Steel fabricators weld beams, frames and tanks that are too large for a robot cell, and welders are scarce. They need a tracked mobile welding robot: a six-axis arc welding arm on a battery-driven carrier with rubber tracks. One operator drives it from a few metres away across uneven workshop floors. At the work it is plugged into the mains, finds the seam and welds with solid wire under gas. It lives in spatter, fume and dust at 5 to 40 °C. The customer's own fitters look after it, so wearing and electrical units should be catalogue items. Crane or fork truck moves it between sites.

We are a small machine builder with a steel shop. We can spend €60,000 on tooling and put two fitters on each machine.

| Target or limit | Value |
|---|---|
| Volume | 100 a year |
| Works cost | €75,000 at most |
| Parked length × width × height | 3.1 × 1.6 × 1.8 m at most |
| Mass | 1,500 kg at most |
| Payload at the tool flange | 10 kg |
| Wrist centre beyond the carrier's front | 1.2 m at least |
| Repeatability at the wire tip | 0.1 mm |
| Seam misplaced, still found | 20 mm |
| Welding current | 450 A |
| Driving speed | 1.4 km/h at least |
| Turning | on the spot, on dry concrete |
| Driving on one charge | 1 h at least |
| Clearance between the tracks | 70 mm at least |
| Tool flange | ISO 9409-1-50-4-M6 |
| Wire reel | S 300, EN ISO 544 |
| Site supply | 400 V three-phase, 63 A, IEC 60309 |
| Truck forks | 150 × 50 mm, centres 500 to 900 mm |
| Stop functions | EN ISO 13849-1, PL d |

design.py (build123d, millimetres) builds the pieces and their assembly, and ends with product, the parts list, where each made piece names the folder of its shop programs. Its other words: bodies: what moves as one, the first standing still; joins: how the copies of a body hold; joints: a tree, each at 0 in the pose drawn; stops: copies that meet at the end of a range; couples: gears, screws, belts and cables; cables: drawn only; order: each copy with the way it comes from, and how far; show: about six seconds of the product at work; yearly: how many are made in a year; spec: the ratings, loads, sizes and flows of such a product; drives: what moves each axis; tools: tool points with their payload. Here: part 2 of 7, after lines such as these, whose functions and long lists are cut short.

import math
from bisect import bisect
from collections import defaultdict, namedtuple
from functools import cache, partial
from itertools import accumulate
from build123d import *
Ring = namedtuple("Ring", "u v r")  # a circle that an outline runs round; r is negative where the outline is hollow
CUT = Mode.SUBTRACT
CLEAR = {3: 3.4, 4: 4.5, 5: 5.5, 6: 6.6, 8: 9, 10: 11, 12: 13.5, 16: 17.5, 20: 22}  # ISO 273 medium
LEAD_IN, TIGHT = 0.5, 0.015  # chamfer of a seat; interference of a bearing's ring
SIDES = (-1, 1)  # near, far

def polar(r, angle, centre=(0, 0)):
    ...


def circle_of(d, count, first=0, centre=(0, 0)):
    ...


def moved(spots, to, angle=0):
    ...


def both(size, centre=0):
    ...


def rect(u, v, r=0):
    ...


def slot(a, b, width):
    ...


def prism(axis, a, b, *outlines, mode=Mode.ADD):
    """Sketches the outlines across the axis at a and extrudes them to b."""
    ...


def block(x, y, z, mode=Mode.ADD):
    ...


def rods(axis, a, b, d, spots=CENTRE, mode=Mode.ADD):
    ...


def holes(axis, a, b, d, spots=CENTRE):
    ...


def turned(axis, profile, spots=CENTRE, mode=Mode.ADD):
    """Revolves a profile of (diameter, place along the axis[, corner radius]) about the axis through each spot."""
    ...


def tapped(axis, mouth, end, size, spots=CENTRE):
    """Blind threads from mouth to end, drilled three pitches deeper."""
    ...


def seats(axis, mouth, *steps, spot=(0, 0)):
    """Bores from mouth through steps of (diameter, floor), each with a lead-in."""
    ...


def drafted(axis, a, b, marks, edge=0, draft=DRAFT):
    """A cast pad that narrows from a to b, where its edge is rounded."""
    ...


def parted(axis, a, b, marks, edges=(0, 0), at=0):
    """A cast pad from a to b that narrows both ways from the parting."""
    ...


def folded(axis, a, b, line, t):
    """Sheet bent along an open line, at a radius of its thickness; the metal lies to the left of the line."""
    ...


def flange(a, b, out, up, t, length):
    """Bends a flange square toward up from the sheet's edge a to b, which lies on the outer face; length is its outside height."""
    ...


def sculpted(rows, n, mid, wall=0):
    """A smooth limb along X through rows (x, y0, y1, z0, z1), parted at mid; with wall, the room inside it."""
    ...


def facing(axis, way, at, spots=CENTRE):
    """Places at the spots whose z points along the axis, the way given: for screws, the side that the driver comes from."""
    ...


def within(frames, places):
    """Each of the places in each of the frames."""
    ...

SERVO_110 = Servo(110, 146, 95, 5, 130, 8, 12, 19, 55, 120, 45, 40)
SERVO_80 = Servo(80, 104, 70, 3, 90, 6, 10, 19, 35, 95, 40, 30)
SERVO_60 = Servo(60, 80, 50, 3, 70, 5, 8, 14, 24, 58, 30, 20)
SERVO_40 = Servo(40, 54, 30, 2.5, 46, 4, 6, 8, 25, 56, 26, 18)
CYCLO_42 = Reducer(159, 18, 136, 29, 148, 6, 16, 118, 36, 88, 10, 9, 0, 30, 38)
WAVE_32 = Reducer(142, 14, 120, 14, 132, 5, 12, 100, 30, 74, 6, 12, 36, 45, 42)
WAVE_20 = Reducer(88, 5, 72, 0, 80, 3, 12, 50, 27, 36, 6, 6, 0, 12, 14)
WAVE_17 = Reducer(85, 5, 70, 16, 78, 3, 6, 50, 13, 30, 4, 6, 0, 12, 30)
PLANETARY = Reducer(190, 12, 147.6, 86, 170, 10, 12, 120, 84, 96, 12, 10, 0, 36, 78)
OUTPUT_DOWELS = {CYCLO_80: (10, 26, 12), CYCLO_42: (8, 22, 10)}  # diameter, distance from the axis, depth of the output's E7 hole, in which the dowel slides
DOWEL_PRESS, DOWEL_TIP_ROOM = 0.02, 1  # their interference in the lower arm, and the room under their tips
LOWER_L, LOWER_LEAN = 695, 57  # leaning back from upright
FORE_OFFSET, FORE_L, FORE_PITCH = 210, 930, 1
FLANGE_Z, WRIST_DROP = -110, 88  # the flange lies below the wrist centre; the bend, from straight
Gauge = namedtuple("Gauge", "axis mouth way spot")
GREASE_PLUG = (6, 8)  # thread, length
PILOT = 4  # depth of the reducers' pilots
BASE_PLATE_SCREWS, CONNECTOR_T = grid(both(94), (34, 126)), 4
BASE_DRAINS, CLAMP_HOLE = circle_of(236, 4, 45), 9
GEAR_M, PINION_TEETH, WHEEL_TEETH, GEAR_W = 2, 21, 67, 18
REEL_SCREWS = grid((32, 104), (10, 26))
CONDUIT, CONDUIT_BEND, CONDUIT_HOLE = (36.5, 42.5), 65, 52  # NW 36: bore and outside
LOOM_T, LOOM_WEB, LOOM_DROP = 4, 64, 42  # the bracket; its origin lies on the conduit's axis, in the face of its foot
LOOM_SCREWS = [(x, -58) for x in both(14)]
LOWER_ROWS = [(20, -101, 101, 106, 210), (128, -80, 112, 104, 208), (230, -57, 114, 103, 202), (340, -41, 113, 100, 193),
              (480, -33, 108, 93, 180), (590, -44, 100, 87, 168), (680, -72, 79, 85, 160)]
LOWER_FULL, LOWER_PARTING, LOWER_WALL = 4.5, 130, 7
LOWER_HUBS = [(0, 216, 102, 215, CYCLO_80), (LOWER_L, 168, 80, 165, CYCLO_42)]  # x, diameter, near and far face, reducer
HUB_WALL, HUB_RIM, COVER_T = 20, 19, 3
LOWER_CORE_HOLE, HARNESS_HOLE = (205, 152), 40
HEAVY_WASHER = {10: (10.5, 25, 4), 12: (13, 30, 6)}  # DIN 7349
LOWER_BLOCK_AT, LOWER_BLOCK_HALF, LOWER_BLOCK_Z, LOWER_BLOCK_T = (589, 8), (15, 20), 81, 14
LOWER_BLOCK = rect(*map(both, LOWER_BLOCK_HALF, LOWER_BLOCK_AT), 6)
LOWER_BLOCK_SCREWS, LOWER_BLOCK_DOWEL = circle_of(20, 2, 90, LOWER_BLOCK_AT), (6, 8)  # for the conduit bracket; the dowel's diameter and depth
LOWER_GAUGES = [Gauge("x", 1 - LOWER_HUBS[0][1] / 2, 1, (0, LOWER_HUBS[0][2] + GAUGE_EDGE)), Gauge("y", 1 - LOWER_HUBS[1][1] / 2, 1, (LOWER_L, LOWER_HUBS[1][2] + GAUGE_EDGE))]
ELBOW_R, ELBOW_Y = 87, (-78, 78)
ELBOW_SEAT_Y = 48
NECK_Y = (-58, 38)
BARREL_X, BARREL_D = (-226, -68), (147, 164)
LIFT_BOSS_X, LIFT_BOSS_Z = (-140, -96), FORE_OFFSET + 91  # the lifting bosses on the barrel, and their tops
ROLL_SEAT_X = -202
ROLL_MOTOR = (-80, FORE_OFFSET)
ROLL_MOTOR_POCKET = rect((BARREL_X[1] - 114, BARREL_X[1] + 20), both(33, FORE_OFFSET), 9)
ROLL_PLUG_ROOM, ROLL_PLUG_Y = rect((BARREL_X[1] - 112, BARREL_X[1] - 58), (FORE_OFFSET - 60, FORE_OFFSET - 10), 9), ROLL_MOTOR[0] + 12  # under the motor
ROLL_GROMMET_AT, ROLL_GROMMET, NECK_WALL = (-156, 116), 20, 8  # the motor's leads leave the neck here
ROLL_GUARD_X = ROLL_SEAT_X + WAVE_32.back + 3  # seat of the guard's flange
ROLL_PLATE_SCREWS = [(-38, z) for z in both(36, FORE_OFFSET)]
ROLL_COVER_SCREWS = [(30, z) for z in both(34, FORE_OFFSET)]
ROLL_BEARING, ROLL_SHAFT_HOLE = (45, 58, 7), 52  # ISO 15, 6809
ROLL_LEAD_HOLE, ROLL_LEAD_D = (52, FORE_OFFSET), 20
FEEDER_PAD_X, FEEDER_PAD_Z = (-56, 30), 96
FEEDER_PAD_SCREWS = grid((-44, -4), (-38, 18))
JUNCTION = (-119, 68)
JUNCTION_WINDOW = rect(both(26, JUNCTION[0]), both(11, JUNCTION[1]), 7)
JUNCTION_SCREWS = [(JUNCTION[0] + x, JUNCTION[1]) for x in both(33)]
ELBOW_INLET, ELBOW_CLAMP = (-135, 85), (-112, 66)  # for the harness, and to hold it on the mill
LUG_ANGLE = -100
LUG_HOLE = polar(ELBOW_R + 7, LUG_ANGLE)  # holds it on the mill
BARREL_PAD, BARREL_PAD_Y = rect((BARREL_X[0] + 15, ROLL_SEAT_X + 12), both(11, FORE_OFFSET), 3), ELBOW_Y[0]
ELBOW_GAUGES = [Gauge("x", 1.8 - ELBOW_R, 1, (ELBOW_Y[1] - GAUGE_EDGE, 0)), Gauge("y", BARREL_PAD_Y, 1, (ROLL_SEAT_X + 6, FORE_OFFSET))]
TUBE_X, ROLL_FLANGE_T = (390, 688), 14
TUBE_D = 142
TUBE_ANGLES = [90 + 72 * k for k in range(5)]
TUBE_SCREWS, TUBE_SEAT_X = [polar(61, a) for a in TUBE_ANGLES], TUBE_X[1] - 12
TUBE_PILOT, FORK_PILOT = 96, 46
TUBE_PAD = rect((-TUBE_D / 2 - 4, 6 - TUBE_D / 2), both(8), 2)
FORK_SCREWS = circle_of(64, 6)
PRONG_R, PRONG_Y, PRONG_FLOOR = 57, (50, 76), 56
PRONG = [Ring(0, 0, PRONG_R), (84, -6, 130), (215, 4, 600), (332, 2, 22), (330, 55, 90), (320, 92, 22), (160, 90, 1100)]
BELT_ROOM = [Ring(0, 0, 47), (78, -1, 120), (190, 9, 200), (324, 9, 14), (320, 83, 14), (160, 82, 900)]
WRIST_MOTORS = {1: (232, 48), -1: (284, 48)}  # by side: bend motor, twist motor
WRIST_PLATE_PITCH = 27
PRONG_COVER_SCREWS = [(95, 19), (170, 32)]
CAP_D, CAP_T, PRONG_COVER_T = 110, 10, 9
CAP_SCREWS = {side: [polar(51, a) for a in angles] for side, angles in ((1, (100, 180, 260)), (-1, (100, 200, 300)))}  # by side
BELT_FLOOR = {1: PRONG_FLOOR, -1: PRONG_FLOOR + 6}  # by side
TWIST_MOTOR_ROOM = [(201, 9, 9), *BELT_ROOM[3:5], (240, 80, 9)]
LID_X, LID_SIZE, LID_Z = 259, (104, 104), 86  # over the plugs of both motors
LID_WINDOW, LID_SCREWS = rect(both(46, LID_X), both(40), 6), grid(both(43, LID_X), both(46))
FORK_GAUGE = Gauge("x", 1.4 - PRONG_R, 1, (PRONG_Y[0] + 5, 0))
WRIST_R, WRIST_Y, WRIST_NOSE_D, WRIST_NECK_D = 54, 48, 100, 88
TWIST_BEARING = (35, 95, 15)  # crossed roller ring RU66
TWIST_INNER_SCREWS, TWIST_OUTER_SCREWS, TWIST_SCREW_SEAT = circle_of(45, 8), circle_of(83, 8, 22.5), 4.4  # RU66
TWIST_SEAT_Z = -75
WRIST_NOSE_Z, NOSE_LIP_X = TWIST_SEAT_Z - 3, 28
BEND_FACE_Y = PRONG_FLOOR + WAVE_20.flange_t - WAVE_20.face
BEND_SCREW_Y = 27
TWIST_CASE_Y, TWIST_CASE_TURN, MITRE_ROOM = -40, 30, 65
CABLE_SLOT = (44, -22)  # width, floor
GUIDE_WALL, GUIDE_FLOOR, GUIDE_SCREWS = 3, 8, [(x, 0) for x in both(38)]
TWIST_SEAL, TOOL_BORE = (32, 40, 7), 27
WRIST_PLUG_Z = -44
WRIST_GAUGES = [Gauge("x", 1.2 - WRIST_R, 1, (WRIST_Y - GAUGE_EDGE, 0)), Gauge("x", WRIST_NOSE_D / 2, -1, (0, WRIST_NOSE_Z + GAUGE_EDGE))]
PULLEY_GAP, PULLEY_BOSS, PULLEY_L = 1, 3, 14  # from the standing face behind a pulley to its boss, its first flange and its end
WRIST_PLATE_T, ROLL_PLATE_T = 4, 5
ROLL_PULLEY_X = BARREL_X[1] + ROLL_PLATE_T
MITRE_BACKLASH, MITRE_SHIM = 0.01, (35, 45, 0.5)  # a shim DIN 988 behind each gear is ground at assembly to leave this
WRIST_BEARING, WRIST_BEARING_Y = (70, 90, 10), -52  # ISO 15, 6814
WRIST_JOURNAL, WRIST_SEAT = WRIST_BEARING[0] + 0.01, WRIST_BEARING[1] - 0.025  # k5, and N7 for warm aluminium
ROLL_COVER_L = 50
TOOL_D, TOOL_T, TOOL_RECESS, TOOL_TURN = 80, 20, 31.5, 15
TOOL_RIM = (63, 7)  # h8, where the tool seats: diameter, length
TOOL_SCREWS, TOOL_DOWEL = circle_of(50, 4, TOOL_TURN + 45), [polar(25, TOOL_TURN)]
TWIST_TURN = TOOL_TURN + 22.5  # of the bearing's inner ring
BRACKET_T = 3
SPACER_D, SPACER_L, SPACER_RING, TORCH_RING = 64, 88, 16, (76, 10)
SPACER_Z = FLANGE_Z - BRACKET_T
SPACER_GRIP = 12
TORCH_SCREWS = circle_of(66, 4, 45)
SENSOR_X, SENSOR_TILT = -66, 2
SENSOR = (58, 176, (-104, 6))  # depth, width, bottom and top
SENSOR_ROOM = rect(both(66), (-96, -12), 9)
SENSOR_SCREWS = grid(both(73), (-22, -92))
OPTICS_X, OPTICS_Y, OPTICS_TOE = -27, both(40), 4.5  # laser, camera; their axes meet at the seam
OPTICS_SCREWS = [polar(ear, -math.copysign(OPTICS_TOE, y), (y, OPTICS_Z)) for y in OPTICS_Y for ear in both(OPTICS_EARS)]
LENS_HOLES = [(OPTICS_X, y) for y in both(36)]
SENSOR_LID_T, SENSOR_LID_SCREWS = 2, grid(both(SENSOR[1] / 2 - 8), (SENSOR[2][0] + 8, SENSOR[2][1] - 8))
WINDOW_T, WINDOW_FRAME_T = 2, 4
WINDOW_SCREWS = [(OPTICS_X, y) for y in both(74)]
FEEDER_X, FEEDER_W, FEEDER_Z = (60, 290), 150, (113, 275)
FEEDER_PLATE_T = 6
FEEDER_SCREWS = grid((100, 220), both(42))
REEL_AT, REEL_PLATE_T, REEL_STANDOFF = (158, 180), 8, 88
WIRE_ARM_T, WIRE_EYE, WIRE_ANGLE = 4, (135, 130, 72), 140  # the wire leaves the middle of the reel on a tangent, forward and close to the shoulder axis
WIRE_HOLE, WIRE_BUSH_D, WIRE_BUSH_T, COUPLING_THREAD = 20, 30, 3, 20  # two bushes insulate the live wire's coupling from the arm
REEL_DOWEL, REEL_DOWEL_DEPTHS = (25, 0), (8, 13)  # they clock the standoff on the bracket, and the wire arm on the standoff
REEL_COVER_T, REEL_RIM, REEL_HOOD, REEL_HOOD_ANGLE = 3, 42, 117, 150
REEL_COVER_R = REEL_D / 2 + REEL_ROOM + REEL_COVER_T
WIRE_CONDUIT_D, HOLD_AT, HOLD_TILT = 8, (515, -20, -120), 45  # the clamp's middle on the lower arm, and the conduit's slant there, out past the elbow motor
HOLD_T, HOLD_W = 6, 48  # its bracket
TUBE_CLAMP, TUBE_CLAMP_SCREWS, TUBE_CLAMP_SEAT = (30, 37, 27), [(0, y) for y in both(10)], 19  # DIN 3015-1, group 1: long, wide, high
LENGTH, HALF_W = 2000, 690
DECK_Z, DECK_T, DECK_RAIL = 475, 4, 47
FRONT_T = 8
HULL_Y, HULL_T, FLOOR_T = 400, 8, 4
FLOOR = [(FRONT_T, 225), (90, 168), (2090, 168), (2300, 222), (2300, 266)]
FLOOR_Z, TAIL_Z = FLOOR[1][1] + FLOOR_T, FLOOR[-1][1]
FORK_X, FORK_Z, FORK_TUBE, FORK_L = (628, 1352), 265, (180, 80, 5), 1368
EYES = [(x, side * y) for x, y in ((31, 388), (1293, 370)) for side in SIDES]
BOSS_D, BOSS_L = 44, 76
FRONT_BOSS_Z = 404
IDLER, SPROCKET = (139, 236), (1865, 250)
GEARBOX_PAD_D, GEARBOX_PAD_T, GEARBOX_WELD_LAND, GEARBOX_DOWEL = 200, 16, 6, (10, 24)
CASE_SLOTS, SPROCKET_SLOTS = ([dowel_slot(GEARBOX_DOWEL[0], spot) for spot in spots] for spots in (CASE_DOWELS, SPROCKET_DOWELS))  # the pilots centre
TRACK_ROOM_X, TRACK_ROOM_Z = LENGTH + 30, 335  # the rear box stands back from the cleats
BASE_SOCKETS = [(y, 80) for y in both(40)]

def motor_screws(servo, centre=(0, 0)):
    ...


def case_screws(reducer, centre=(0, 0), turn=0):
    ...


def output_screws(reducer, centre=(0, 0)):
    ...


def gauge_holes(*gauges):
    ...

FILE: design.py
@cache
def lower_arm_body():
    with BuildPart() as body:
        add(sculpted(LOWER_ROWS, LOWER_FULL, LOWER_PARTING))
        for x, d, near, far, _ in LOWER_HUBS:
            turned("z", [(0, near), (d - 3, near), (d, LOWER_PARTING), (d - 5, far, 8), (0, far)], [(x, 0)])
            turned("z", [(0, near), (26, near), (22, near + PILOT + 7), (0, near + PILOT + 7)], [(x, 0)], CUT)
        for centre, r, angle in (((0, 0), 112, 148), ((LOWER_L, 0), 100, 112)):  # lugs for stop buffers, which are left off: the drives' safe limits end the range
            add(parted("z", LOWER_PARTING - 24, LOWER_PARTING + 14, slot(polar(r - 14, angle, centre), polar(r, angle, centre), 26), (3, 3), at=LOWER_PARTING))
        add(drafted("z", LOWER_BLOCK_Z + 15, LOWER_BLOCK_Z, LOWER_BLOCK, 4, draft=6))
    return body.part


def hub_window(d):
    return d - 2 * HUB_RIM - 14


@cache
def lower_arm_room():
    with BuildPart() as room:
        add(sculpted([(60, -93, 105, 128, 209), (150, -74, 112, 106, 207), *LOWER_ROWS[2:-1], (650, -58, 86, 98, 163)], LOWER_FULL, LOWER_PARTING + 12, LOWER_WALL))
        for x, d, near, far, _ in LOWER_HUBS:
            window = hub_window(d)
            turned("z", [(0, near + HUB_WALL + 3), (d - 24, near + HUB_WALL + 3, 5), (d - 24, far - 14, 5), (window, far - 14), (window - 2, far + 25), (0, far + 25)], [(x, 0)])
    return room.part


def hub_cover_screws(d, centre=(0, 0)):
    return circle_of(d - 2 * HUB_RIM, 4, 45, centre)


def make_lower_arm():
    with BuildPart() as arm:
        add(lower_arm_body())
        add(lower_arm_room(), mode=CUT)
        for x, d, near, far, reducer in LOWER_HUBS:
            seats("z", near, (reducer.output, near + PILOT), spot=(x, 0))
            holes("z", near, near + HUB_WALL, CLEAR[reducer.out_screw], output_screws(reducer, (x, 0)))
            holes("z", near + HUB_WALL, near + HUB_WALL + 5, HEAVY_WASHER[reducer.out_screw][1] + 2, output_screws(reducer, (x, 0)))
            holes("z", near, near + HUB_WALL + 5, OUTPUT_DOWELS[reducer][0] - DOWEL_PRESS, [(x + OUTPUT_DOWELS[reducer][1], 0)])
            holes("z", near, near + HUB_WALL + 5, CLAMP_HOLE, [(x, 0)])
            tapped("z", far, far - 16, 5, hub_cover_screws(d, (x, 0)))
        holes("y", 80, 130, HARNESS_HOLE, [LOWER_CORE_HOLE])
        holes("z", LOWER_BLOCK_Z, LOWER_BLOCK_Z + LOWER_BLOCK_T, 6, LOWER_BLOCK_SCREWS)
        holes("z", LOWER_BLOCK_Z, LOWER_BLOCK_Z + LOWER_BLOCK_T, LOWER_BLOCK_DOWEL[0], [LOWER_BLOCK_AT])
        gauge_holes(*LOWER_GAUGES)
    return arm.part


NECK = [Ring(0, 0, ELBOW_R - 3), (12, FEEDER_PAD_Z + 3, 6), (-78, FEEDER_PAD_Z + 3, 14), (-150, 165, 20), (-224, 165, 10), (-186, 22, 330)]


@cache
def elbow_body():
    front, rear = BARREL_X
    with BuildPart() as body:
        turned("y", [(0, ELBOW_Y[0]), (2 * ELBOW_R - 7, ELBOW_Y[0], 4), (2 * ELBOW_R, 0), (2 * ELBOW_R - 4, ELBOW_Y[1]), (0, ELBOW_Y[1])])
        add(parted("y", *NECK_Y, NECK, (5, 5)))
        turned("x", [(0, front), (BARREL_D[0], front), (BARREL_D[1] - 4, front + 70, 300), (BARREL_D[1], rear, 16), (0, rear)], [(0, FORE_OFFSET)])
        for x in LIFT_BOSS_X:
            add(parted("y", -24, 24, rect(both(11, x), (FORE_OFFSET + 60, LIFT_BOSS_Z), 4), (3, 3)))
        add(parted("y", -20, 50, slot(polar(70, LUG_ANGLE), polar(ELBOW_R, LUG_ANGLE), 30), (3, 3)))  # lug for a stop buffer, which is left off
        add(drafted("y", BARREL_PAD_Y + 6, BARREL_PAD_Y, BARREL_PAD, 1))
        turned("y", [(0, ELBOW_Y[0]), (146, ELBOW_Y[0]), (136, -3, 6), (0, -3)], mode=CUT)
    return body.part


@cache
def elbow_room():
    """In the barrel and down the neck."""
    front, rear = BARREL_X
    with BuildPart() as room:
        turned("x", [(0, ROLL_SEAT_X + 24), (134, ROLL_SEAT_X + 24, 8), (140, rear - 14, 12), (0, rear - 14)], [(0, FORE_OFFSET)])
        block((front, rear), (-100, -40), (100, 320), CUT)
        turned("x", [(0, front - 30), (WAVE_32.body - 8, front - 30), (WAVE_32.body - 8, ROLL_SEAT_X + 12), (76, ROLL_SEAT_X + 12), (76, ROLL_SEAT_X + 30), (ROLL_SHAFT_HOLE - 6, ROLL_SEAT_X + 30),
                     (ROLL_SHAFT_HOLE - 6, rear + 30), (0, rear + 30)], [(0, FORE_OFFSET)])
        prism("y", NECK_Y[0] + NECK_WALL, NECK_Y[1] - NECK_WALL, [(-94, 8, 6), (-74, 84, 8), (-140, 146, 10), (-202, 130, 10), (-168, 50, 120)])
        prism("y", -36, NECK_Y[1] - 12, rect((-176, -140), (120, 175), 8))
    return room.part


def make_elbow_housing():
    front, rear = BARREL_X
    axis = (0, FORE_OFFSET)
    with BuildPart() as elbow:
        add(elbow_body())
        add(elbow_room(), mode=CUT)
        seats("y", ELBOW_Y[1], (CYCLO_42.flange + 3, ELBOW_SEAT_Y), (CYCLO_42.body, ELBOW_SEAT_Y - CYCLO_42.back - 2), (SERVO_80.pilot, 0))
        holes("y", -10, 0, 112)
        tapped("y", ELBOW_SEAT_Y, ELBOW_SEAT_Y - 16, CYCLO_42.screw, case_screws(CYCLO_42))
        holes("y", 0, ELBOW_SEAT_Y - CYCLO_42.back - 2, SERVO_80.screw, motor_screws(SERVO_80))
        seats("x", front, (WAVE_32.flange + 1, ROLL_SEAT_X), (WAVE_32.body, ROLL_GUARD_X), spot=axis)
        tapped("x", ROLL_SEAT_X, ROLL_SEAT_X + 12, WAVE_32.screw, case_screws(WAVE_32, axis))
        seats("x", rear, (ROLL_BEARING[1] - TIGHT, rear - ROLL_BEARING[2]), spot=axis)
        holes("x", rear - 16, rear, ROLL_SHAFT_HOLE, [axis])
        tapped("x", rear, rear - 16, 4, ROLL_PLATE_SCREWS + ROLL_COVER_SCREWS)
        holes("x", rear - 26, rear, ROLL_LEAD_D, [ROLL_LEAD_HOLE])
        prism("y", -100, ROLL_MOTOR[0] + 33, ROLL_MOTOR_POCKET, mode=CUT)
        prism("y", -100, ROLL_PLUG_Y, ROLL_PLUG_ROOM, mode=CUT)
        holes("y", NECK_Y[0], NECK_Y[0] + NECK_WALL, ROLL_GROMMET, [ROLL_GROMMET_AT])
        prism("y", NECK_Y[0] - 1, NECK_Y[0] + 9, JUNCTION_WINDOW, mode=CUT)
        tapped("y", NECK_Y[0], NECK_Y[0] + 10, 4, JUNCTION_SCREWS)
        holes("y", NECK_Y[1] - 9, NECK_Y[1], HARNESS_HOLE, [ELBOW_INLET])
        holes("y", -25, 55, CLAMP_HOLE, [ELBOW_CLAMP, LUG_HOLE])
        prism("y", -70, 50, slot(*((x, FEEDER_PAD_Z + 10) for x in FEEDER_PAD_X), 20), mode=CUT)
        tapped("z", FEEDER_PAD_Z, FEEDER_PAD_Z - 14, 6, FEEDER_PAD_SCREWS)
        gauge_holes(*ELBOW_GAUGES)
    return elbow.part


@cache
def tube_body():
    front, rear = TUBE_X
    with BuildPart() as body:
        turned("x", [(0, front), (98, front), (104, 540, 500), (TUBE_D - 1, rear - 14), (TUBE_D, rear - 2), (TUBE_D, rear), (0, rear)])
        add([drafted("x", TUBE_SEAT_X, 520, [Ring(*polar(62, a), 7), Ring(*polar(84, a), 13)], draft=-1.1) for a in TUBE_ANGLES], mode=CUT)  # flutes for the screws
        add(drafted("x", rear - 1, TUBE_SEAT_X, TUBE_PAD))
    return body.part


@cache
def tube_room():
    front, rear = TUBE_X
    with BuildPart() as room:
        turned("x", [(0, front - 25), (FORK_PILOT - 8, front - 25), (FORK_PILOT - 6, front + 14), (84, front + 14, 3), (TUBE_PILOT - 6, rear), (TUBE_PILOT - 7.5, rear + 25), (0, rear + 25)])
    return room.part


def make_forearm_tube():
    front, rear = TUBE_X
    with BuildPart() as tube:
        add(tube_body())
        add(tube_room(), mode=CUT)
        seats("x", rear, (TUBE_PILOT, rear - 6))
        seats("x", front, (FORK_PILOT, front + 14))
        holes("x", TUBE_SEAT_X, rear, CLEAR[6], TUBE_SCREWS)
        holes("x", front, front + 15, CLEAR[6], FORK_SCREWS)
    return tube.part


@cache
def fork_body():
    with BuildPart() as body:
        add(parted("y", *both(PRONG_Y[1]), PRONG))
        add(parted("y", *both(PRONG_Y[0] + 8), [(236, 20, 4), (338, -58, 14), (372, -30, 14), (372, 20, 14)], (3, 3)))  # chin
        turned("x", [(0, 312), (112, 312, 10), (134, 345, 22), (112, TUBE_X[0] - 6, 20), (108, TUBE_X[0]), (FORK_PILOT - 0.04, TUBE_X[0]), (FORK_PILOT - 0.04, TUBE_X[0] + 5), (0, TUBE_X[0] + 5)])
    return body.part


@cache
def fork_room():
    """The gap between the prongs, the motor room with the seat of its lid, and the bore for the torch cable with its bell mouth."""
    with BuildPart() as room:
        prism("y", *both(PRONG_Y[0]), [(-85, -95), (322, -95), (322, 18, 6), (198, 18, 10), (198, 115), (-85, 115)])
        prism("y", *both(PRONG_Y[0]), rect((204, 316), (24, 80), 6))
        prism("z", LID_Z - 8, LID_Z, LID_WINDOW)
        prism("z", LID_Z, LID_Z + 10, lid_outline(1))
        prism("x", 300, 345, rect(both(28), (0, 44), 6))
        turned("x", [(0, 300), (52, 300), (52, 320), (36, 338, 30), (36, TUBE_X[0] + 35), (0, TUBE_X[0] + 35)])
    return room.part


def wrist_plate_screws(side):
    x, z = WRIST_MOTORS[side]
    return [(x + dx, z) for dx in both(WRIST_PLATE_PITCH + 3)]


def wrist_window(side):
    x, z = WRIST_MOTORS[side]
    return rect(both(24, x), both(22, z), 5)


def lid_outline(play=0):
    return rect(both(LID_SIZE[0] / 2 + play, LID_X), both(LID_SIZE[1] / 2 + play), 6)

def make_wrist_fork():
    with BuildPart() as fork:
        add(fork_body())
        add(fork_room(), mode=CUT)
        for side in SIDES:
            inner, floor, rim = (side * y for y in (PRONG_Y[0], PRONG_FLOOR, PRONG_Y[1]))
            prism("y", side * BELT_FLOOR[side], rim, BELT_ROOM, mode=CUT)
            if side > 0:
                seats("y", floor, (WAVE_20.body, inner))
                holes("y", inner, floor, WAVE_20.screw, case_screws(WAVE_20))
            else:
                seats("y", -BELT_FLOOR[side], (WRIST_SEAT, WRIST_BEARING_Y), (WAVE_17.flange + 1, inner))
                prism("y", floor, rim, TWIST_MOTOR_ROOM, mode=CUT)
            prism("y", inner, floor, wrist_window(side), mode=CUT)
            tapped("y", floor, inner - side * 2, 4, wrist_plate_screws(side))
            tapped("y", side * BELT_FLOOR[side], inner - side * 2, 4, PRONG_COVER_SCREWS)
            tapped("y", rim, rim - side * 9, 3, CAP_SCREWS[side])
        tapped("x", TUBE_X[0], TUBE_X[0] - 15, 6, FORK_SCREWS)
        holes("z", LID_Z - 8, LID_Z, 4, LID_SCREWS)
        gauge_holes(FORK_GAUGE)
    return fork.part


@cache
def wrist_body():
    with BuildPart() as body:
        turned("y", [(0, -WRIST_Y), (2 * WRIST_R - 3, -WRIST_Y), (2 * WRIST_R, 0), (2 * WRIST_R - 3, WRIST_Y), (0, WRIST_Y)])
        turned("z", [(0, WRIST_NOSE_Z), (WRIST_NOSE_D, WRIST_NOSE_Z), (WRIST_NOSE_D, -58, 6), (WRIST_NECK_D, -48, 10), (WRIST_NECK_D, -10), (0, -10)])
    return body.part


def make_wrist_body():
    with BuildPart() as wrist:
        add(wrist_body())
        block(both(WRIST_R + 5), both(WRIST_Y), (WRIST_NOSE_Z, WRIST_R + 5), Mode.INTERSECT)
        seats("z", WRIST_NOSE_Z, (TWIST_BEARING[1], TWIST_SEAT_Z), (MITRE_ROOM, CABLE_SLOT[1]))
        block(both(NOSE_LIP_X), both(WRIST_R), (WRIST_NOSE_Z, TWIST_SEAT_Z), CUT)
        tapped("z", TWIST_SEAT_Z, TWIST_SEAT_Z + 11, 4, TWIST_OUTER_SCREWS)
        seats("y", WRIST_Y, (WAVE_20.body + 2, BEND_FACE_Y + 3), (WAVE_20.output, BEND_FACE_Y))
        holes("y", BEND_SCREW_Y, BEND_FACE_Y, CLEAR[WAVE_20.out_screw], output_screws(WAVE_20))
        seats("y", -WRIST_Y, (WAVE_17.flange + 1, TWIST_CASE_Y), (WAVE_17.body, TWIST_CASE_Y + 3), (MITRE_ROOM, BEND_SCREW_Y))
        tapped("y", TWIST_CASE_Y, TWIST_CASE_Y + 8, WAVE_17.screw, case_screws(WAVE_17, turn=TWIST_CASE_TURN))
        block(both(WRIST_R + 5), both(CABLE_SLOT[0] / 2), (CABLE_SLOT[1], WRIST_R + 5), CUT)
        tapped("z", CABLE_SLOT[1], CABLE_SLOT[1] - 9, 4, GUIDE_SCREWS)
        holes("x", 0, WRIST_R, GREASE_PLUG[0], [(0, WRIST_PLUG_Z)])
        gauge_holes(*WRIST_GAUGES)
    return wrist.part


# ---------------------------------------------------------------- Arm: turned, cut and printed pieces


BACKLASH, PRESSURE = 0.12, math.radians(20)


def half_tooth(pitch_r, r):
    """Half the angle that an involute tooth spans at the radius r."""
    roll = lambda r: math.tan(a := math.acos(min(pitch_r * math.cos(PRESSURE) / r, 1))) - a
    return math.degrees((math.pi * GEAR_M / 2 - BACKLASH) / 2 / pitch_r + roll(pitch_r) - roll(r))


def spur_outline(teeth):
    """The first tooth lies on +x."""
    pitch_r = GEAR_M * teeth / 2
    root, tip, half = pitch_r - 1.25 * GEAR_M, pitch_r + GEAR_M, partial(half_tooth, pitch_r)
    foot = max(pitch_r * math.cos(PRESSURE), root)
    flank, edges = [foot, (foot + tip) / 2, tip], []
    for k in range(teeth):
        at = k * 360 / teeth
        edges += [Edge.make_three_point_arc(*(polar(r, at + way * half(r)) for r in flank)) for way in SIDES]
        edges += [Edge.make_line(polar(root, at + way * half(foot)), polar(foot, at + way * half(foot))) for way in SIDES if foot > root]
        edges += [Edge.make_line(polar(tip, at - half(tip)), polar(tip, at + half(tip))), Edge.make_line(polar(root, at + half(foot)), polar(root, at + 360 / teeth - half(foot)))]
    return Face(Wire.combine(edges)[0])


KEY_PLAY = 0.02


def key_size(shaft, play=0.0):
    """DIN 6885 parallel key or its way: the width, and the reach from the axis."""
    width, proud = next(size for over, size in ((17, (6, 2.5)), (12, (5, 2)), (10, (4, 1.5)), (0, (3, 1.2))) if shaft > over)
    return width + 2 * play, shaft / 2 + proud + 6 * play


def keyway(shaft, a, b, play=KEY_PLAY, mode=CUT):
    width, reach = key_size(shaft, play)
    block((0, reach), both(width / 2), (a, b), mode)


def bored(d, a, b):
    """The profile back along a bore from b to a, with lead-ins."""
    way = math.copysign(LEAD_IN, b - a)
    return [(d + 2 * LEAD_IN, b), (d, b - way), (d, a + way), (d + 2 * LEAD_IN, a)]


PINION_L, PINION_SCREW_Z = 36, 28
PINION = [(GEAR_M * (PINION_TEETH + 2), 0), (GEAR_M * (PINION_TEETH + 2), GEAR_W + 2), (35, GEAR_W + 2), (35, PINION_L), *bored(SERVO_110.shaft, 0, PINION_L)]
GEAR_PILOT, GEAR_SCREWS = 60, circle_of(73, 6)
GEAR_WHEEL = [(GEAR_M * (WHEEL_TEETH + 2), 0), (GEAR_M * (WHEEL_TEETH + 2), GEAR_W), *bored(GEAR_PILOT, 0, GEAR_W)]


def make_waist_pinion():
    with BuildPart() as pinion:
        turned("z", PINION)
        extrude(spur_outline(PINION_TEETH), amount=PINION_L, dir=(0, 0, 1), mode=Mode.INTERSECT)
        keyway(SERVO_110.shaft, 0, PINION_L)
        holes("y", 0, 20, 5, [(0, PINION_SCREW_Z)])
    return pinion.part


def make_waist_wheel():
    with BuildPart() as wheel:
        extrude(spur_outline(WHEEL_TEETH), amount=GEAR_W, dir=(0, 0, 1))
        turned("z", [(0, 0), (0, GEAR_W), *bored(GEAR_PILOT, 0, GEAR_W)], mode=CUT)
        holes("z", 0, GEAR_W, CLEAR[5], GEAR_SCREWS)
    return wheel.part


def socket_screws(centre=(0, 0)):
    return [(centre[0], z) for z in both(30, centre[1])]


def make_connector_plate():
    with BuildPart() as plate:
        prism("x", 0, CONNECTOR_T, rect(both(104), (24, 136), 6))
        holes("x", 0, CONNECTOR_T, CLEAR[6], BASE_PLATE_SCREWS)
        prism("x", 0, CONNECTOR_T, *(rect(both(22, y), both(22, z), 4) for y, z in BASE_SOCKETS), mode=CUT)
        holes("x", 0, CONNECTOR_T, 4, [s for at in BASE_SOCKETS for s in socket_screws(at)])
    return plate.part


def make_hub_cover(d):
    with BuildPart() as cover:
        rods("z", 0, COVER_T, d - 20)
        holes("z", 0, COVER_T, CLEAR[5], hub_cover_screws(d))
        holes("z", 0, COVER_T, CONDUIT_HOLE)
    return cover.part


def make_shoulder_cover():
    return make_hub_cover(LOWER_HUBS[0][1])


def make_elbow_cover():
    return make_hub_cover(LOWER_HUBS[1][1])


def make_loom_bracket():
    """Holds an end of the conduit clear of the lower arm."""
    t, half = LOOM_T, CONDUIT_HOLE / 2 + 7
    with BuildPart() as bracket:
        folded("x", -half, half, [(t, LOOM_SCREWS[0][1] - 9), (t, -LOOM_DROP), (LOOM_WEB, -LOOM_DROP), (LOOM_WEB, half)], t)
        holes("y", 0, LOOM_WEB, CONDUIT_HOLE)
        holes("y", 0, t, CLEAR[6], LOOM_SCREWS)
    return bracket.part


def make_junction_cover():
    with BuildPart() as cover:
        prism("y", -COVER_T, 0, rect(both(41, JUNCTION[0]), both(18, JUNCTION[1]), 3))
        holes("y", -COVER_T, 0, CLEAR[4], JUNCTION_SCREWS)
    return cover.part


ROLL_FLANGE = [(WAVE_32.output + 1, 0), (TUBE_D - 2, 0), (TUBE_D, 1), (TUBE_D, ROLL_FLANGE_T), (TUBE_PILOT - 0.04, ROLL_FLANGE_T), (TUBE_PILOT - 0.04, ROLL_FLANGE_T + 4.5),
               (TUBE_PILOT - 1, ROLL_FLANGE_T + 5), (86, ROLL_FLANGE_T + 5), (86, ROLL_FLANGE_T), (WAVE_32.bore, ROLL_FLANGE_T), (WAVE_32.bore, PILOT), (WAVE_32.output, PILOT), (WAVE_32.output, 0.5)]
ROLL_GAUGE = Gauge("x", TUBE_D / 2, -1, (0, ROLL_FLANGE_T / 2))


def make_roll_flange():
    """Between the roll reducer's output and the forearm tube; z points to the wrist."""
    with BuildPart() as disc:
        turned("z", ROLL_FLANGE)
        holes("z", 0, ROLL_FLANGE_T, CLEAR[WAVE_32.out_screw], output_screws(WAVE_32))
        holes("z", 0, ROLL_FLANGE_T, 6, TUBE_SCREWS)
        gauge_holes(ROLL_GAUGE)
    return disc.part


FLAT = 0.8  # depth of the flats that the set screws of the hollow shafts bear on
ROLL_SHAFT_X, ROLL_SOCKET = ROLL_SEAT_X + WAVE_32.tail - 12, 12
ROLL_SHAFT_L, ROLL_SHOULDER = ROLL_PULLEY_X + PULLEY_L - ROLL_SHAFT_X, BARREL_X[1] - ROLL_BEARING[2] - ROLL_SHAFT_X
ROLL_SHAFT = [(WAVE_32.input + 1, 0), (55, 0), (55, 18), (49, 22), (49, ROLL_SHOULDER), (ROLL_BEARING[0] + TIGHT, ROLL_SHOULDER), (ROLL_BEARING[0] + TIGHT, ROLL_SHOULDER + ROLL_BEARING[2]),
              (ROLL_BEARING[0] - 0.02, ROLL_SHOULDER + ROLL_BEARING[2] + 1), (ROLL_BEARING[0] - 0.02, ROLL_SHAFT_L - 0.5), (ROLL_BEARING[0] - 1, ROLL_SHAFT_L),
              (WAVE_32.bore + 2, ROLL_SHAFT_L), (WAVE_32.bore + 2, ROLL_SOCKET), (WAVE_32.input, ROLL_SOCKET), (WAVE_32.input, 0.5)]


def make_roll_shaft():
    """Hollow shaft from the roll pulley to the wave generator."""
    with BuildPart() as shaft:
        turned("z", ROLL_SHAFT)
        holes("x", *both(max(ROLL_SHAFT)[0]), 4, [(0, ROLL_SOCKET / 2)])
        block(both(15), (ROLL_BEARING[0] / 2 - FLAT, ROLL_BEARING[0]), (ROLL_SHAFT_L - 10, ROLL_SHAFT_L), CUT)
    return shaft.part


def make_roll_guard():
    """A standing tube round the roll shaft, which keeps the wrist's leads off it. Its flange is shut in behind the reducer."""
    end, flange_t = BARREL_X[1] - 15 - ROLL_GUARD_X, ROLL_GUARD_X - ROLL_SEAT_X - WAVE_32.back - 0.2
    with BuildPart() as guard:
        turned("z", [(62, -flange_t), (WAVE_32.body - 0.6, -flange_t), (WAVE_32.body - 0.6, -0.5), (WAVE_32.body - 1.6, 0), (64, 0, 3), (64, end), (60, end), (60, 1 - flange_t)])
    return guard.part


def make_roll_motor_plate():
    """Slots let the belt be tensioned."""
    with BuildPart() as plate:
        prism("x", 0, ROLL_PLATE_T, rect((ROLL_MOTOR[0] - 31, -30), both(44, FORE_OFFSET), 9))
        holes("x", 0, ROLL_PLATE_T, SERVO_60.pilot + 0.3, [ROLL_MOTOR])
        holes("x", 0, ROLL_PLATE_T, SERVO_60.screw, motor_screws(SERVO_60, ROLL_MOTOR))
        prism("x", 0, ROLL_PLATE_T, *(slot((y - 1.5, z), (y + 1.5, z), CLEAR[4]) for y, z in ROLL_PLATE_SCREWS), mode=CUT)
    return plate.part


def roll_cover_rim(inset=0):
    (near, far), (low, high), r = (inset - 116, 66 - inset), both(48 - inset, FORE_OFFSET), 14 - inset
    return [(near, low, r), (42 - inset / 2, low, r), (far, low + 30 - inset / 2, r), (far, high - 30 + inset / 2, r), (42 - inset / 2, high, r), (near, high, r)]


def make_roll_cover():
    wall = 2.5
    with BuildPart() as cover:
        prism("x", 0, ROLL_COVER_L, roll_cover_rim())
        fillet(cover.faces().sort_by(Axis.X)[-1].edges(), 6)
        prism("x", 0, ROLL_COVER_L - wall, roll_cover_rim(wall), mode=CUT)
        rods("x", 0, ROLL_COVER_L - 1, 11, ROLL_COVER_SCREWS)
        holes("x", 0, ROLL_COVER_L, CLEAR[4], ROLL_COVER_SCREWS)
        holes("x", 20, ROLL_COVER_L, 7.8, ROLL_COVER_SCREWS)
        holes("x", 0, ROLL_COVER_L, 28, [(-6, FORE_OFFSET)])
    return cover.part


def make_wrist_motor_plate():
    """Slots let the belt be tensioned."""
    with BuildPart() as plate:
        prism("z", 0, WRIST_PLATE_T, rect(both(36.5), both(23), 6))
        holes("z", 0, WRIST_PLATE_T, SERVO_40.pilot + 0.3)
        holes("z", 0, WRIST_PLATE_T, SERVO_40.screw, motor_screws(SERVO_40)[::2])
        prism("z", 0, WRIST_PLATE_T, *(slot((x - 1.5, 0), (x + 1.5, 0), CLEAR[4]) for x in both(WRIST_PLATE_PITCH + 3)), mode=CUT)
    return plate.part


def make_prong_cover(side):
    rim, face, floor = (side * y for y in (PRONG_Y[1], PRONG_Y[1] + PRONG_COVER_T, BELT_FLOOR[side]))
    with BuildPart() as cover:
        add(drafted("y", 0, side * (PRONG_Y[1] + PRONG_COVER_T), PRONG, 5))
        block(both(400), (-side, rim), both(200), CUT)
        holes("y", rim, face, CAP_D + 1)
        block((-60, 22), (rim, face), both(70), CUT)
        rods("y", floor, rim, 10, PRONG_COVER_SCREWS)
        holes("y", floor, face, CLEAR[4], PRONG_COVER_SCREWS)
        holes("y", rim - side, face, 7.6, PRONG_COVER_SCREWS)
        holes("y", rim, face - side * 2.5, 18, [WRIST_MOTORS[side]])  # room for the end of the motor's shaft
    return cover.part


def make_near_prong_cover():
    return make_prong_cover(-1)


def make_far_prong_cover():
    return make_prong_cover(1)


WRIST_CAP = [(0, 0), (CAP_D, 0), (CAP_D, CAP_T - 2), (CAP_D - 4, CAP_T), (0, CAP_T)]


def cap_holes(side):
    holes("z", 0, CAP_T, CLEAR[3], CAP_SCREWS[side])
    holes("z", CAP_T - 3.5, CAP_T, 6, CAP_SCREWS[side])


def make_wrist_cap():
    with BuildPart() as cap:
        turned("z", WRIST_CAP)
        cap_holes(1)
    return cap.part


CAP_LIP, CAP_LIP_BORE, CAP_PILOT = WRIST_BEARING[2] - WRIST_BEARING_Y - PRONG_Y[1], 83, 2 * BELT_ROOM[0].r - 0.4
BEARING_CAP = [(0, CAP_LIP), (WRIST_BEARING[1] - 0.5, CAP_LIP), (CAP_PILOT, CAP_LIP + 2), (CAP_PILOT, 0), *WRIST_CAP[1:]]
BELT_GAP = slot((0, 0), tuple(Vector(*WRIST_MOTORS[-1]).normalized() * CAP_D / 2)[:2], 40)


def make_bearing_cap():
    """On the near prong. Its lip holds the wrist bearing's outer ring against the shoulder of its seat, and is open where the belt passes."""
    with BuildPart() as cap:
        turned("z", BEARING_CAP)
        holes("z", CAP_LIP, 0, CAP_LIP_BORE)
        prism("z", CAP_LIP, 0, BELT_GAP, mode=CUT)
        cap_holes(-1)
    return cap.part


def make_motor_lid():
    with BuildPart() as lid:
        prism("z", 0, COVER_T, lid_outline())
        holes("z", 0, COVER_T, CLEAR[4], LID_SCREWS)
    return lid.part


def make_cable_guide():
    """Lines the wrist's slot: it shuts the grease room of the mitre gears, carries its seal, and keeps the cables off them.."""
    half, floor = CABLE_SLOT[0] / 2 - 0.1, CABLE_SLOT[1]
    with BuildPart() as guide:
        rods("y", -half, half, 2 * WRIST_R - 2)
        block(both(WRIST_R), both(half), (-WRIST_R, floor), CUT)
        prism("x", *both(WRIST_R), rect(both(half - GUIDE_WALL), (floor + GUIDE_FLOOR, 2 * WRIST_R), 3), mode=CUT)
        seats("z", floor, (TWIST_SEAL[1], floor + TWIST_SEAL[2]), (TWIST_SEAL[0] + 2, floor + GUIDE_FLOOR + 3))
        holes("z", floor, floor + GUIDE_FLOOR, CLEAR[4], GUIDE_SCREWS)
    return guide.part


SPIGOT = (TWIST_BEARING[0] - 0.02, 5)  # in the twist bearing: diameter, length
MITRE_L = 52  # from the apex to the back of the hollow gear
MITRE_SEAT, SPINDLE_TOP, SPINDLE_GRIP = (35, -MITRE_L - MITRE_SHIM[2], -26), CABLE_SLOT[1] + GUIDE_FLOOR + 1, 9
SPINDLE = [(TOOL_BORE + 2, TWIST_SEAT_Z - SPIGOT[1]), (SPIGOT[0] - 1, TWIST_SEAT_Z - SPIGOT[1]), (SPIGOT[0], TWIST_SEAT_Z - SPIGOT[1] + 0.5), (SPIGOT[0], TWIST_SEAT_Z), (57, TWIST_SEAT_Z), (57, MITRE_SEAT[1]),
           (MITRE_SEAT[0] - 0.02, MITRE_SEAT[1]), (MITRE_SEAT[0] - 0.02, MITRE_SEAT[2] - 0.5), (TWIST_SEAL[0], MITRE_SEAT[2] + 1), (TWIST_SEAL[0], SPINDLE_TOP - 1.5), (TWIST_SEAL[0] - 1, SPINDLE_TOP),
           (TOOL_BORE + 2, SPINDLE_TOP), (TOOL_BORE, SPINDLE_TOP - 2), (TOOL_BORE, TWIST_SEAT_Z - SPIGOT[1] + 2)]
SPINDLE_KEY, SPINDLE_KEY_AT = (4, 16), (15, -41)  # width and height, length; floor and middle
SPINDLE_KEYWAY = [(0, z) for z in both((SPINDLE_KEY[1] - SPINDLE_KEY[0]) / 2, SPINDLE_KEY_AT[1])]


def make_twist_spindle():
    """Turns with the tool, so that the cables in its bore touch nothing that runs faster."""
    with BuildPart() as spindle:
        turned("z", SPINDLE)
        holes("z", TWIST_SEAT_Z, MITRE_SEAT[1], CLEAR[4], TWIST_INNER_SCREWS[1::2])
        holes("z", TWIST_SEAT_Z + SPINDLE_GRIP, MITRE_SEAT[1], 8, TWIST_INNER_SCREWS[1::2])
        prism("x", SPINDLE_KEY_AT[0], MITRE_SEAT[0], slot(*SPINDLE_KEYWAY, SPINDLE_KEY[0]), mode=CUT)
    return spindle.part


TOOL_FLANGE = [(TOOL_BORE + 2, -SPIGOT[1]), (SPIGOT[0] - 1, -SPIGOT[1]), (SPIGOT[0], 0.5 - SPIGOT[1]), (SPIGOT[0], 0), (58, 0), (58, 5), (TOOL_D - 1, 5), (TOOL_D, 5.5), (TOOL_D, TOOL_T - TOOL_RIM[1] - 0.5), (TOOL_D - 1, TOOL_T - TOOL_RIM[1]),
               (TOOL_RIM[0], TOOL_T - TOOL_RIM[1]), (TOOL_RIM[0], TOOL_T - 0.5), (TOOL_RIM[0] - 1, TOOL_T),
               (TOOL_RECESS + 1, TOOL_T), (TOOL_RECESS, TOOL_T - 0.5), (TOOL_RECESS, TOOL_T - 6), (TOOL_BORE, TOOL_T - 6), (TOOL_BORE, 2 - SPIGOT[1])]
TOOL_FLANGE_SCREWS, TOOL_THREAD, TOOL_DOWEL_DEPTH = moved(TWIST_INNER_SCREWS, (0, 0), TWIST_TURN), 12, 8
TOOL_GAUGE = Gauge("x", TOOL_D / 2, -1, (0, 9))


def dowel_hole(mouth, end, d, spots):
    """Reamed from mouth to end, and drilled a little deeper."""
    way = math.copysign(1, end - mouth)
    turned("z", [(0, mouth), (d, mouth), (d, end), (d - 0.3, end), (d - 0.3, end + way * 1.5), (0, end + way * 2.5)], spots, CUT)


def make_tool_flange():
    """ISO 9409-1-50-4-M6, bored for the torch cable; z points to the tool."""
    with BuildPart() as disc:
        turned("z", TOOL_FLANGE)
        holes("z", 0, TOOL_T, CLEAR[4], TOOL_FLANGE_SCREWS)
        holes("z", SPINDLE_GRIP, TOOL_T, 8, TOOL_FLANGE_SCREWS)
        tapped("z", TOOL_T, TOOL_T - TOOL_THREAD, 6, TOOL_SCREWS)
        dowel_hole(TOOL_T, TOOL_T - TOOL_DOWEL_DEPTH, 6, TOOL_DOWEL)
        gauge_holes(TOOL_GAUGE)
    return disc.part


SPACER = [(TOOL_BORE, -7), (TOOL_RECESS - 1, -7), (TOOL_RECESS - 0.04, -6.5), (TOOL_RECESS - 0.04, 0), (SPACER_D, 0), (SPACER_D, SPACER_L - SPACER_RING), (TORCH_RING[0], SPACER_L - SPACER_RING),
          (TORCH_RING[0], SPACER_L), (TOOL_BORE + 1, SPACER_L), (TOOL_BORE, SPACER_L - 0.5)]
SPACER_OUTLET = rect(both(5), (20, 44), 4)  # of the sensor cable
SPACER_DOWEL = 8


def make_torch_spacer():
    with BuildPart() as spacer:
        turned("z", SPACER)
        holes("z", 0, SPACER_L, CLEAR[6], TOOL_SCREWS)
        holes("z", SPACER_GRIP, SPACER_L, 11, TOOL_SCREWS)
        dowel_hole(0, SPACER_DOWEL, 6, TOOL_DOWEL)
        tapped("z", SPACER_L, SPACER_L - TOOL_THREAD, 5, TORCH_SCREWS)
        prism("x", -SPACER_D, 0, SPACER_OUTLET, mode=CUT)
    return spacer.part


SENSOR_FRAME = Pos(SENSOR_X, 0, FLANGE_Z) * Rot(0, SENSOR_TILT, 0)
SENSOR_INLET, SENSOR_GROMMET = (0, -38), 12


def make_sensor_bracket():
    """Clamped under the tool flange; its web closes the sensor and its wings keep spatter off."""
    half, t, plane = SENSOR[1] / 2 - 2 * BRACKET_T, BRACKET_T, Plane(SENSOR_FRAME)
    foot = plane.from_local_coords((0, 0, SENSOR[2][0]))
    with BuildPart() as bracket:
        folded("y", -half, half, [(40, FLANGE_Z), (SENSOR_X, FLANGE_Z), (foot.X, foot.Z)], t)
        prism("z", FLANGE_Z + 1, foot.Z - 5, [(-90, -half), (-45, -half, 8), Ring(0, 0, 34), (-45, half, 8), (-90, half)], mode=Mode.INTERSECT)
        for side in SIDES:
            flange(*(plane.from_local_coords((0, side * half, z)) for z in (-10, SENSOR[2][0])), (0, side, 0), plane.x_dir, t, 56)
        holes("z", SPACER_Z, FLANGE_Z, TOOL_RECESS + 0.4)
        holes("z", SPACER_Z, FLANGE_Z, CLEAR[6], [(x, -y) for x, y in TOOL_SCREWS + TOOL_DOWEL])
        for d, spots in ((CLEAR[4], SENSOR_SCREWS), (SENSOR_GROMMET, [SENSOR_INLET])):
            with Locations(*within(SENSOR_FRAME, facing("x", 1, t / 2, spots))):
                Cylinder(d / 2, t + 2, mode=CUT)
    return bracket.part


SENSOR_OUTLINE = rect(both(SENSOR[1] / 2), SENSOR[2], 4)
SENSOR_FLOOR = 8 - SENSOR[0]


def make_sensor_housing():
    with BuildPart() as housing:
        prism("x", -SENSOR[0], 0, SENSOR_OUTLINE)
        prism("x", SENSOR_FLOOR, 0, SENSOR_ROOM, mode=CUT)
        tapped("x", -SENSOR[0], 8 - SENSOR[0], 3, SENSOR_LID_SCREWS)
        tapped("x", 0, -12, 4, SENSOR_SCREWS)
        holes("x", -SENSOR[0], SENSOR_FLOOR, 3, OPTICS_SCREWS)
        holes("z", SENSOR[2][0], -95, 24, LENS_HOLES)
        tapped("z", SENSOR[2][0], SENSOR[2][0] + 9, 4, WINDOW_SCREWS)
    return housing.part


def make_sensor_lid():
    with BuildPart() as lid:
        prism("x", -SENSOR_LID_T, 0, SENSOR_OUTLINE)
        holes("x", -SENSOR_LID_T, 0, CLEAR[3], SENSOR_LID_SCREWS)
    return lid.part


WINDOW = rect(both(24, OPTICS_X), both(82), 6)


def make_sensor_window():
    """Changed when spatter has clouded it."""
    with BuildPart() as window:
        prism("z", -WINDOW_T, 0, WINDOW)
        holes("z", -WINDOW_T, 0, CLEAR[4], WINDOW_SCREWS)
    return window.part


def make_window_frame():
    """Holds the window under the sensor, and is its spatter baffle."""
    with BuildPart() as frame:
        prism("z", -WINDOW_FRAME_T, 0, WINDOW)
        holes("z", -WINDOW_FRAME_T, 0, 26, LENS_HOLES)
        holes("z", -WINDOW_FRAME_T, 0, CLEAR[4], WINDOW_SCREWS)
    return frame.part


def make_feeder_bracket():
    t, half = FEEDER_PLATE_T, FEEDER_W / 2 - 16
    with BuildPart() as bracket:
        prism("z", 0, t, [(-54, -50, 5), (20, -50), (44, -half), (246, -half), (246, half), (44, half), (20, 30), (-54, 30, 5)])
        for side in SIDES:
            flange((56, side * half, t), (246, side * half, t), (0, side, 0), (0, 0, -1), t, 30)
        holes("z", 0, t, CLEAR[6], FEEDER_PAD_SCREWS + FEEDER_SCREWS)
    return bracket.part


def make_reel_bracket():
    with BuildPart() as bracket:
        prism("y", -REEL_PLATE_T, 0, [(14, -2, 4), (128, -2, 4), (128, 56, 20), Ring(*REEL_AT, 50), (62, 150, 60), (14, 82, 20)])
        holes("y", -REEL_PLATE_T, 0, CLEAR[6], REEL_SCREWS)
        holes("y", -REEL_PLATE_T, 0, CLEAR[12], [REEL_AT])
        holes("y", -REEL_PLATE_T, 0, 6, moved([REEL_DOWEL], REEL_AT))
    return bracket.part


STANDOFF = [(CLEAR[12], 0), (68, 0), (70, 1), (70, REEL_STANDOFF - 1), (68, REEL_STANDOFF), (CLEAR[12], REEL_STANDOFF)]


def make_reel_standoff():
    with BuildPart() as standoff:
        turned("z", STANDOFF)
        dowel_hole(0, REEL_DOWEL_DEPTHS[0], 6, [REEL_DOWEL])
        dowel_hole(REEL_STANDOFF, REEL_STANDOFF - REEL_DOWEL_DEPTHS[1], 6, [REEL_DOWEL])
    return standoff.part

def make_wire_arm():
    """Clamped under the reel's hub, it holds the inlet of the wire conduit."""
    (end, y, z), t = WIRE_EYE, WIRE_ARM_T
    low, high = both(16, y)
    with BuildPart() as arm:
        prism("z", 0, t, [Ring(0, 0, 35), (end - 30, low, 10), (end - 2 * t, low), (end - 2 * t, high), (end - 50, high, 20)])
        flange((end - 2 * t, low, 0), (end - 2 * t, high, 0), (1, 0, 0), (0, 0, 1), t, z + 16)
        holes("z", 0, t, CLEAR[12])
        holes("z", 0, t, 6.2, moved([REEL_DOWEL], (0, 0), -WIRE_ANGLE))
        holes("x", end - t, end, WIRE_HOLE, [(y, z)])
    return arm.part


WIRE_BUSH = [(12.2, 0.1 - WIRE_ARM_T / 2), (WIRE_HOLE - 1, 0.1 - WIRE_ARM_T / 2), (WIRE_HOLE - 0.2, 0.5 - WIRE_ARM_T / 2), (WIRE_HOLE - 0.2, 0), (WIRE_BUSH_D, 0), (WIRE_BUSH_D, WIRE_BUSH_T), (12.2, WIRE_BUSH_T)]


def make_wire_bush():
    """One from each side of the wire arm."""
    with BuildPart() as bush:
        turned("z", WIRE_BUSH)
    return bush.part


HOLD_FACE = HOLD_AT[1] - TUBE_CLAMP[2] / 2


def make_conduit_bracket():
    """Stands on the lower arm's block, between the sweeps of the elbow's neck and the feeder."""
    t, (x0, x1) = HOLD_T, both(HOLD_W / 2, HOLD_AT[0])
    end, (y0, y1) = LOWER_BLOCK_AT[0] + LOWER_BLOCK_HALF[0] - 2, both(LOWER_BLOCK_HALF[1] + 1, LOWER_BLOCK_AT[1])
    back, heel, sole, tip = HOLD_FACE - t, HOLD_FACE + t, LOWER_BLOCK_Z, HOLD_AT[::2]
    with BuildPart() as bracket:
        prism("z", sole - t, sole, [(x0, heel), (x1, heel), (x1, heel + t / 2), (end, y0, 6), (end, y1, 6), (x1, y1, 20), (x0, heel + 5 * t, 6)])
        flange((x0, heel, sole), (x1, heel, sole), (0, -1, 0), (0, 0, -1), t, sole - tip[1])
        rods("y", back, HOLD_FACE, HOLD_W, [tip])
        holes("z", sole - t, sole, CLEAR[6], LOWER_BLOCK_SCREWS)
        holes("z", sole - t, sole, LOWER_BLOCK_DOWEL[0] + 0.2, [LOWER_BLOCK_AT])
        holes("y", back, HOLD_FACE, CLEAR[6], moved(TUBE_CLAMP_SCREWS, tip, -HOLD_TILT))
    return bracket.part


def make_reel_cover_back():
    with BuildPart() as back:
        rods("z", 0, REEL_COVER_T, 2 * REEL_COVER_R)
        holes("z", 0, REEL_COVER_T, CLEAR[12])
    return back.part


def make_reel_cover_rim():
    """Narrow all round, and a hood over the top, +y; the seam is at the bottom."""
    r = REEL_COVER_R
    with BuildPart() as rim:
        prism("z", 0, REEL_HOOD, [(0, 0), polar(3 * r, 90 - REEL_HOOD_ANGLE / 2), (0, 3 * r), polar(3 * r, 90 + REEL_HOOD_ANGLE / 2)])
        rods("z", 0, REEL_RIM, 3 * r)
        rods("z", 0, REEL_HOOD, 2 * r, mode=Mode.INTERSECT)
        holes("z", 0, REEL_HOOD, 2 * (r - REEL_COVER_T))
    return rim.part


# ---------------------------------------------------------------- Frame


def fork_window(x):
    """The tube lies on its lower edge; the play and the corners take the tolerances of EN 10219."""
    return rect(both(FORK_TUBE[0] / 2 + 0.9, x), (FORK_Z - FORK_TUBE[1] / 2, FORK_Z + FORK_TUBE[1] / 2 + 1.2), 1.6 * FORK_TUBE[2])


def device_screws(device, at=(0, 0)):
    return [(at[0], z) for z in both(device.h / 2 + 8, at[1])]


def make_hull_side():
    top, boss = DECK_Z - DECK_T, EYES[0][0] + BOSS_D / 2 + 0.5
    with BuildPart() as side:
        prism("y", 0, HULL_T, [*FLOOR, (TRACK_ROOM_X, TAIL_Z), (LENGTH + 3, TRACK_ROOM_Z), (LENGTH + 3, DECK_Z - DECK_RAIL - 1), (LENGTH - 10, DECK_Z - DECK_RAIL - 1), (LENGTH - 10, top), (boss, top), (boss, FRONT_BOSS_Z), (FRONT_T, FRONT_BOSS_Z)])
        prism("y", 0, HULL_T, *(fork_window(x) for x in FORK_X), mode=CUT)
        rods("y", 0, HULL_T, GEARBOX_PAD_D + 2 * GEARBOX_WELD_LAND, [SPROCKET])  # backs the gearbox's pad all round
        holes("y", 0, HULL_T, PLANETARY.body + 2 * GEARBOX_WELD_LAND, [SPROCKET])
    return side.part


GEARBOX_PAD = [(GEARBOX_PAD_D, 0), (GEARBOX_PAD_D, GEARBOX_PAD_T), (PLANETARY.body + 2 * LEAD_IN, GEARBOX_PAD_T), (PLANETARY.body, GEARBOX_PAD_T - LEAD_IN), (PLANETARY.body, 0)]


def make_gearbox_pad():
    """Welded to the hull's side, and then machined. Its bore centres the gearbox, which is screwed and dowelled to its bare face."""
    with BuildPart() as pad:
        turned("z", GEARBOX_PAD)
        holes("z", 0, GEARBOX_PAD_T, PLANETARY.screw, case_screws(PLANETARY))
        prism("z", 0, GEARBOX_PAD_T, *CASE_SLOTS, mode=CUT)
    return pad.part
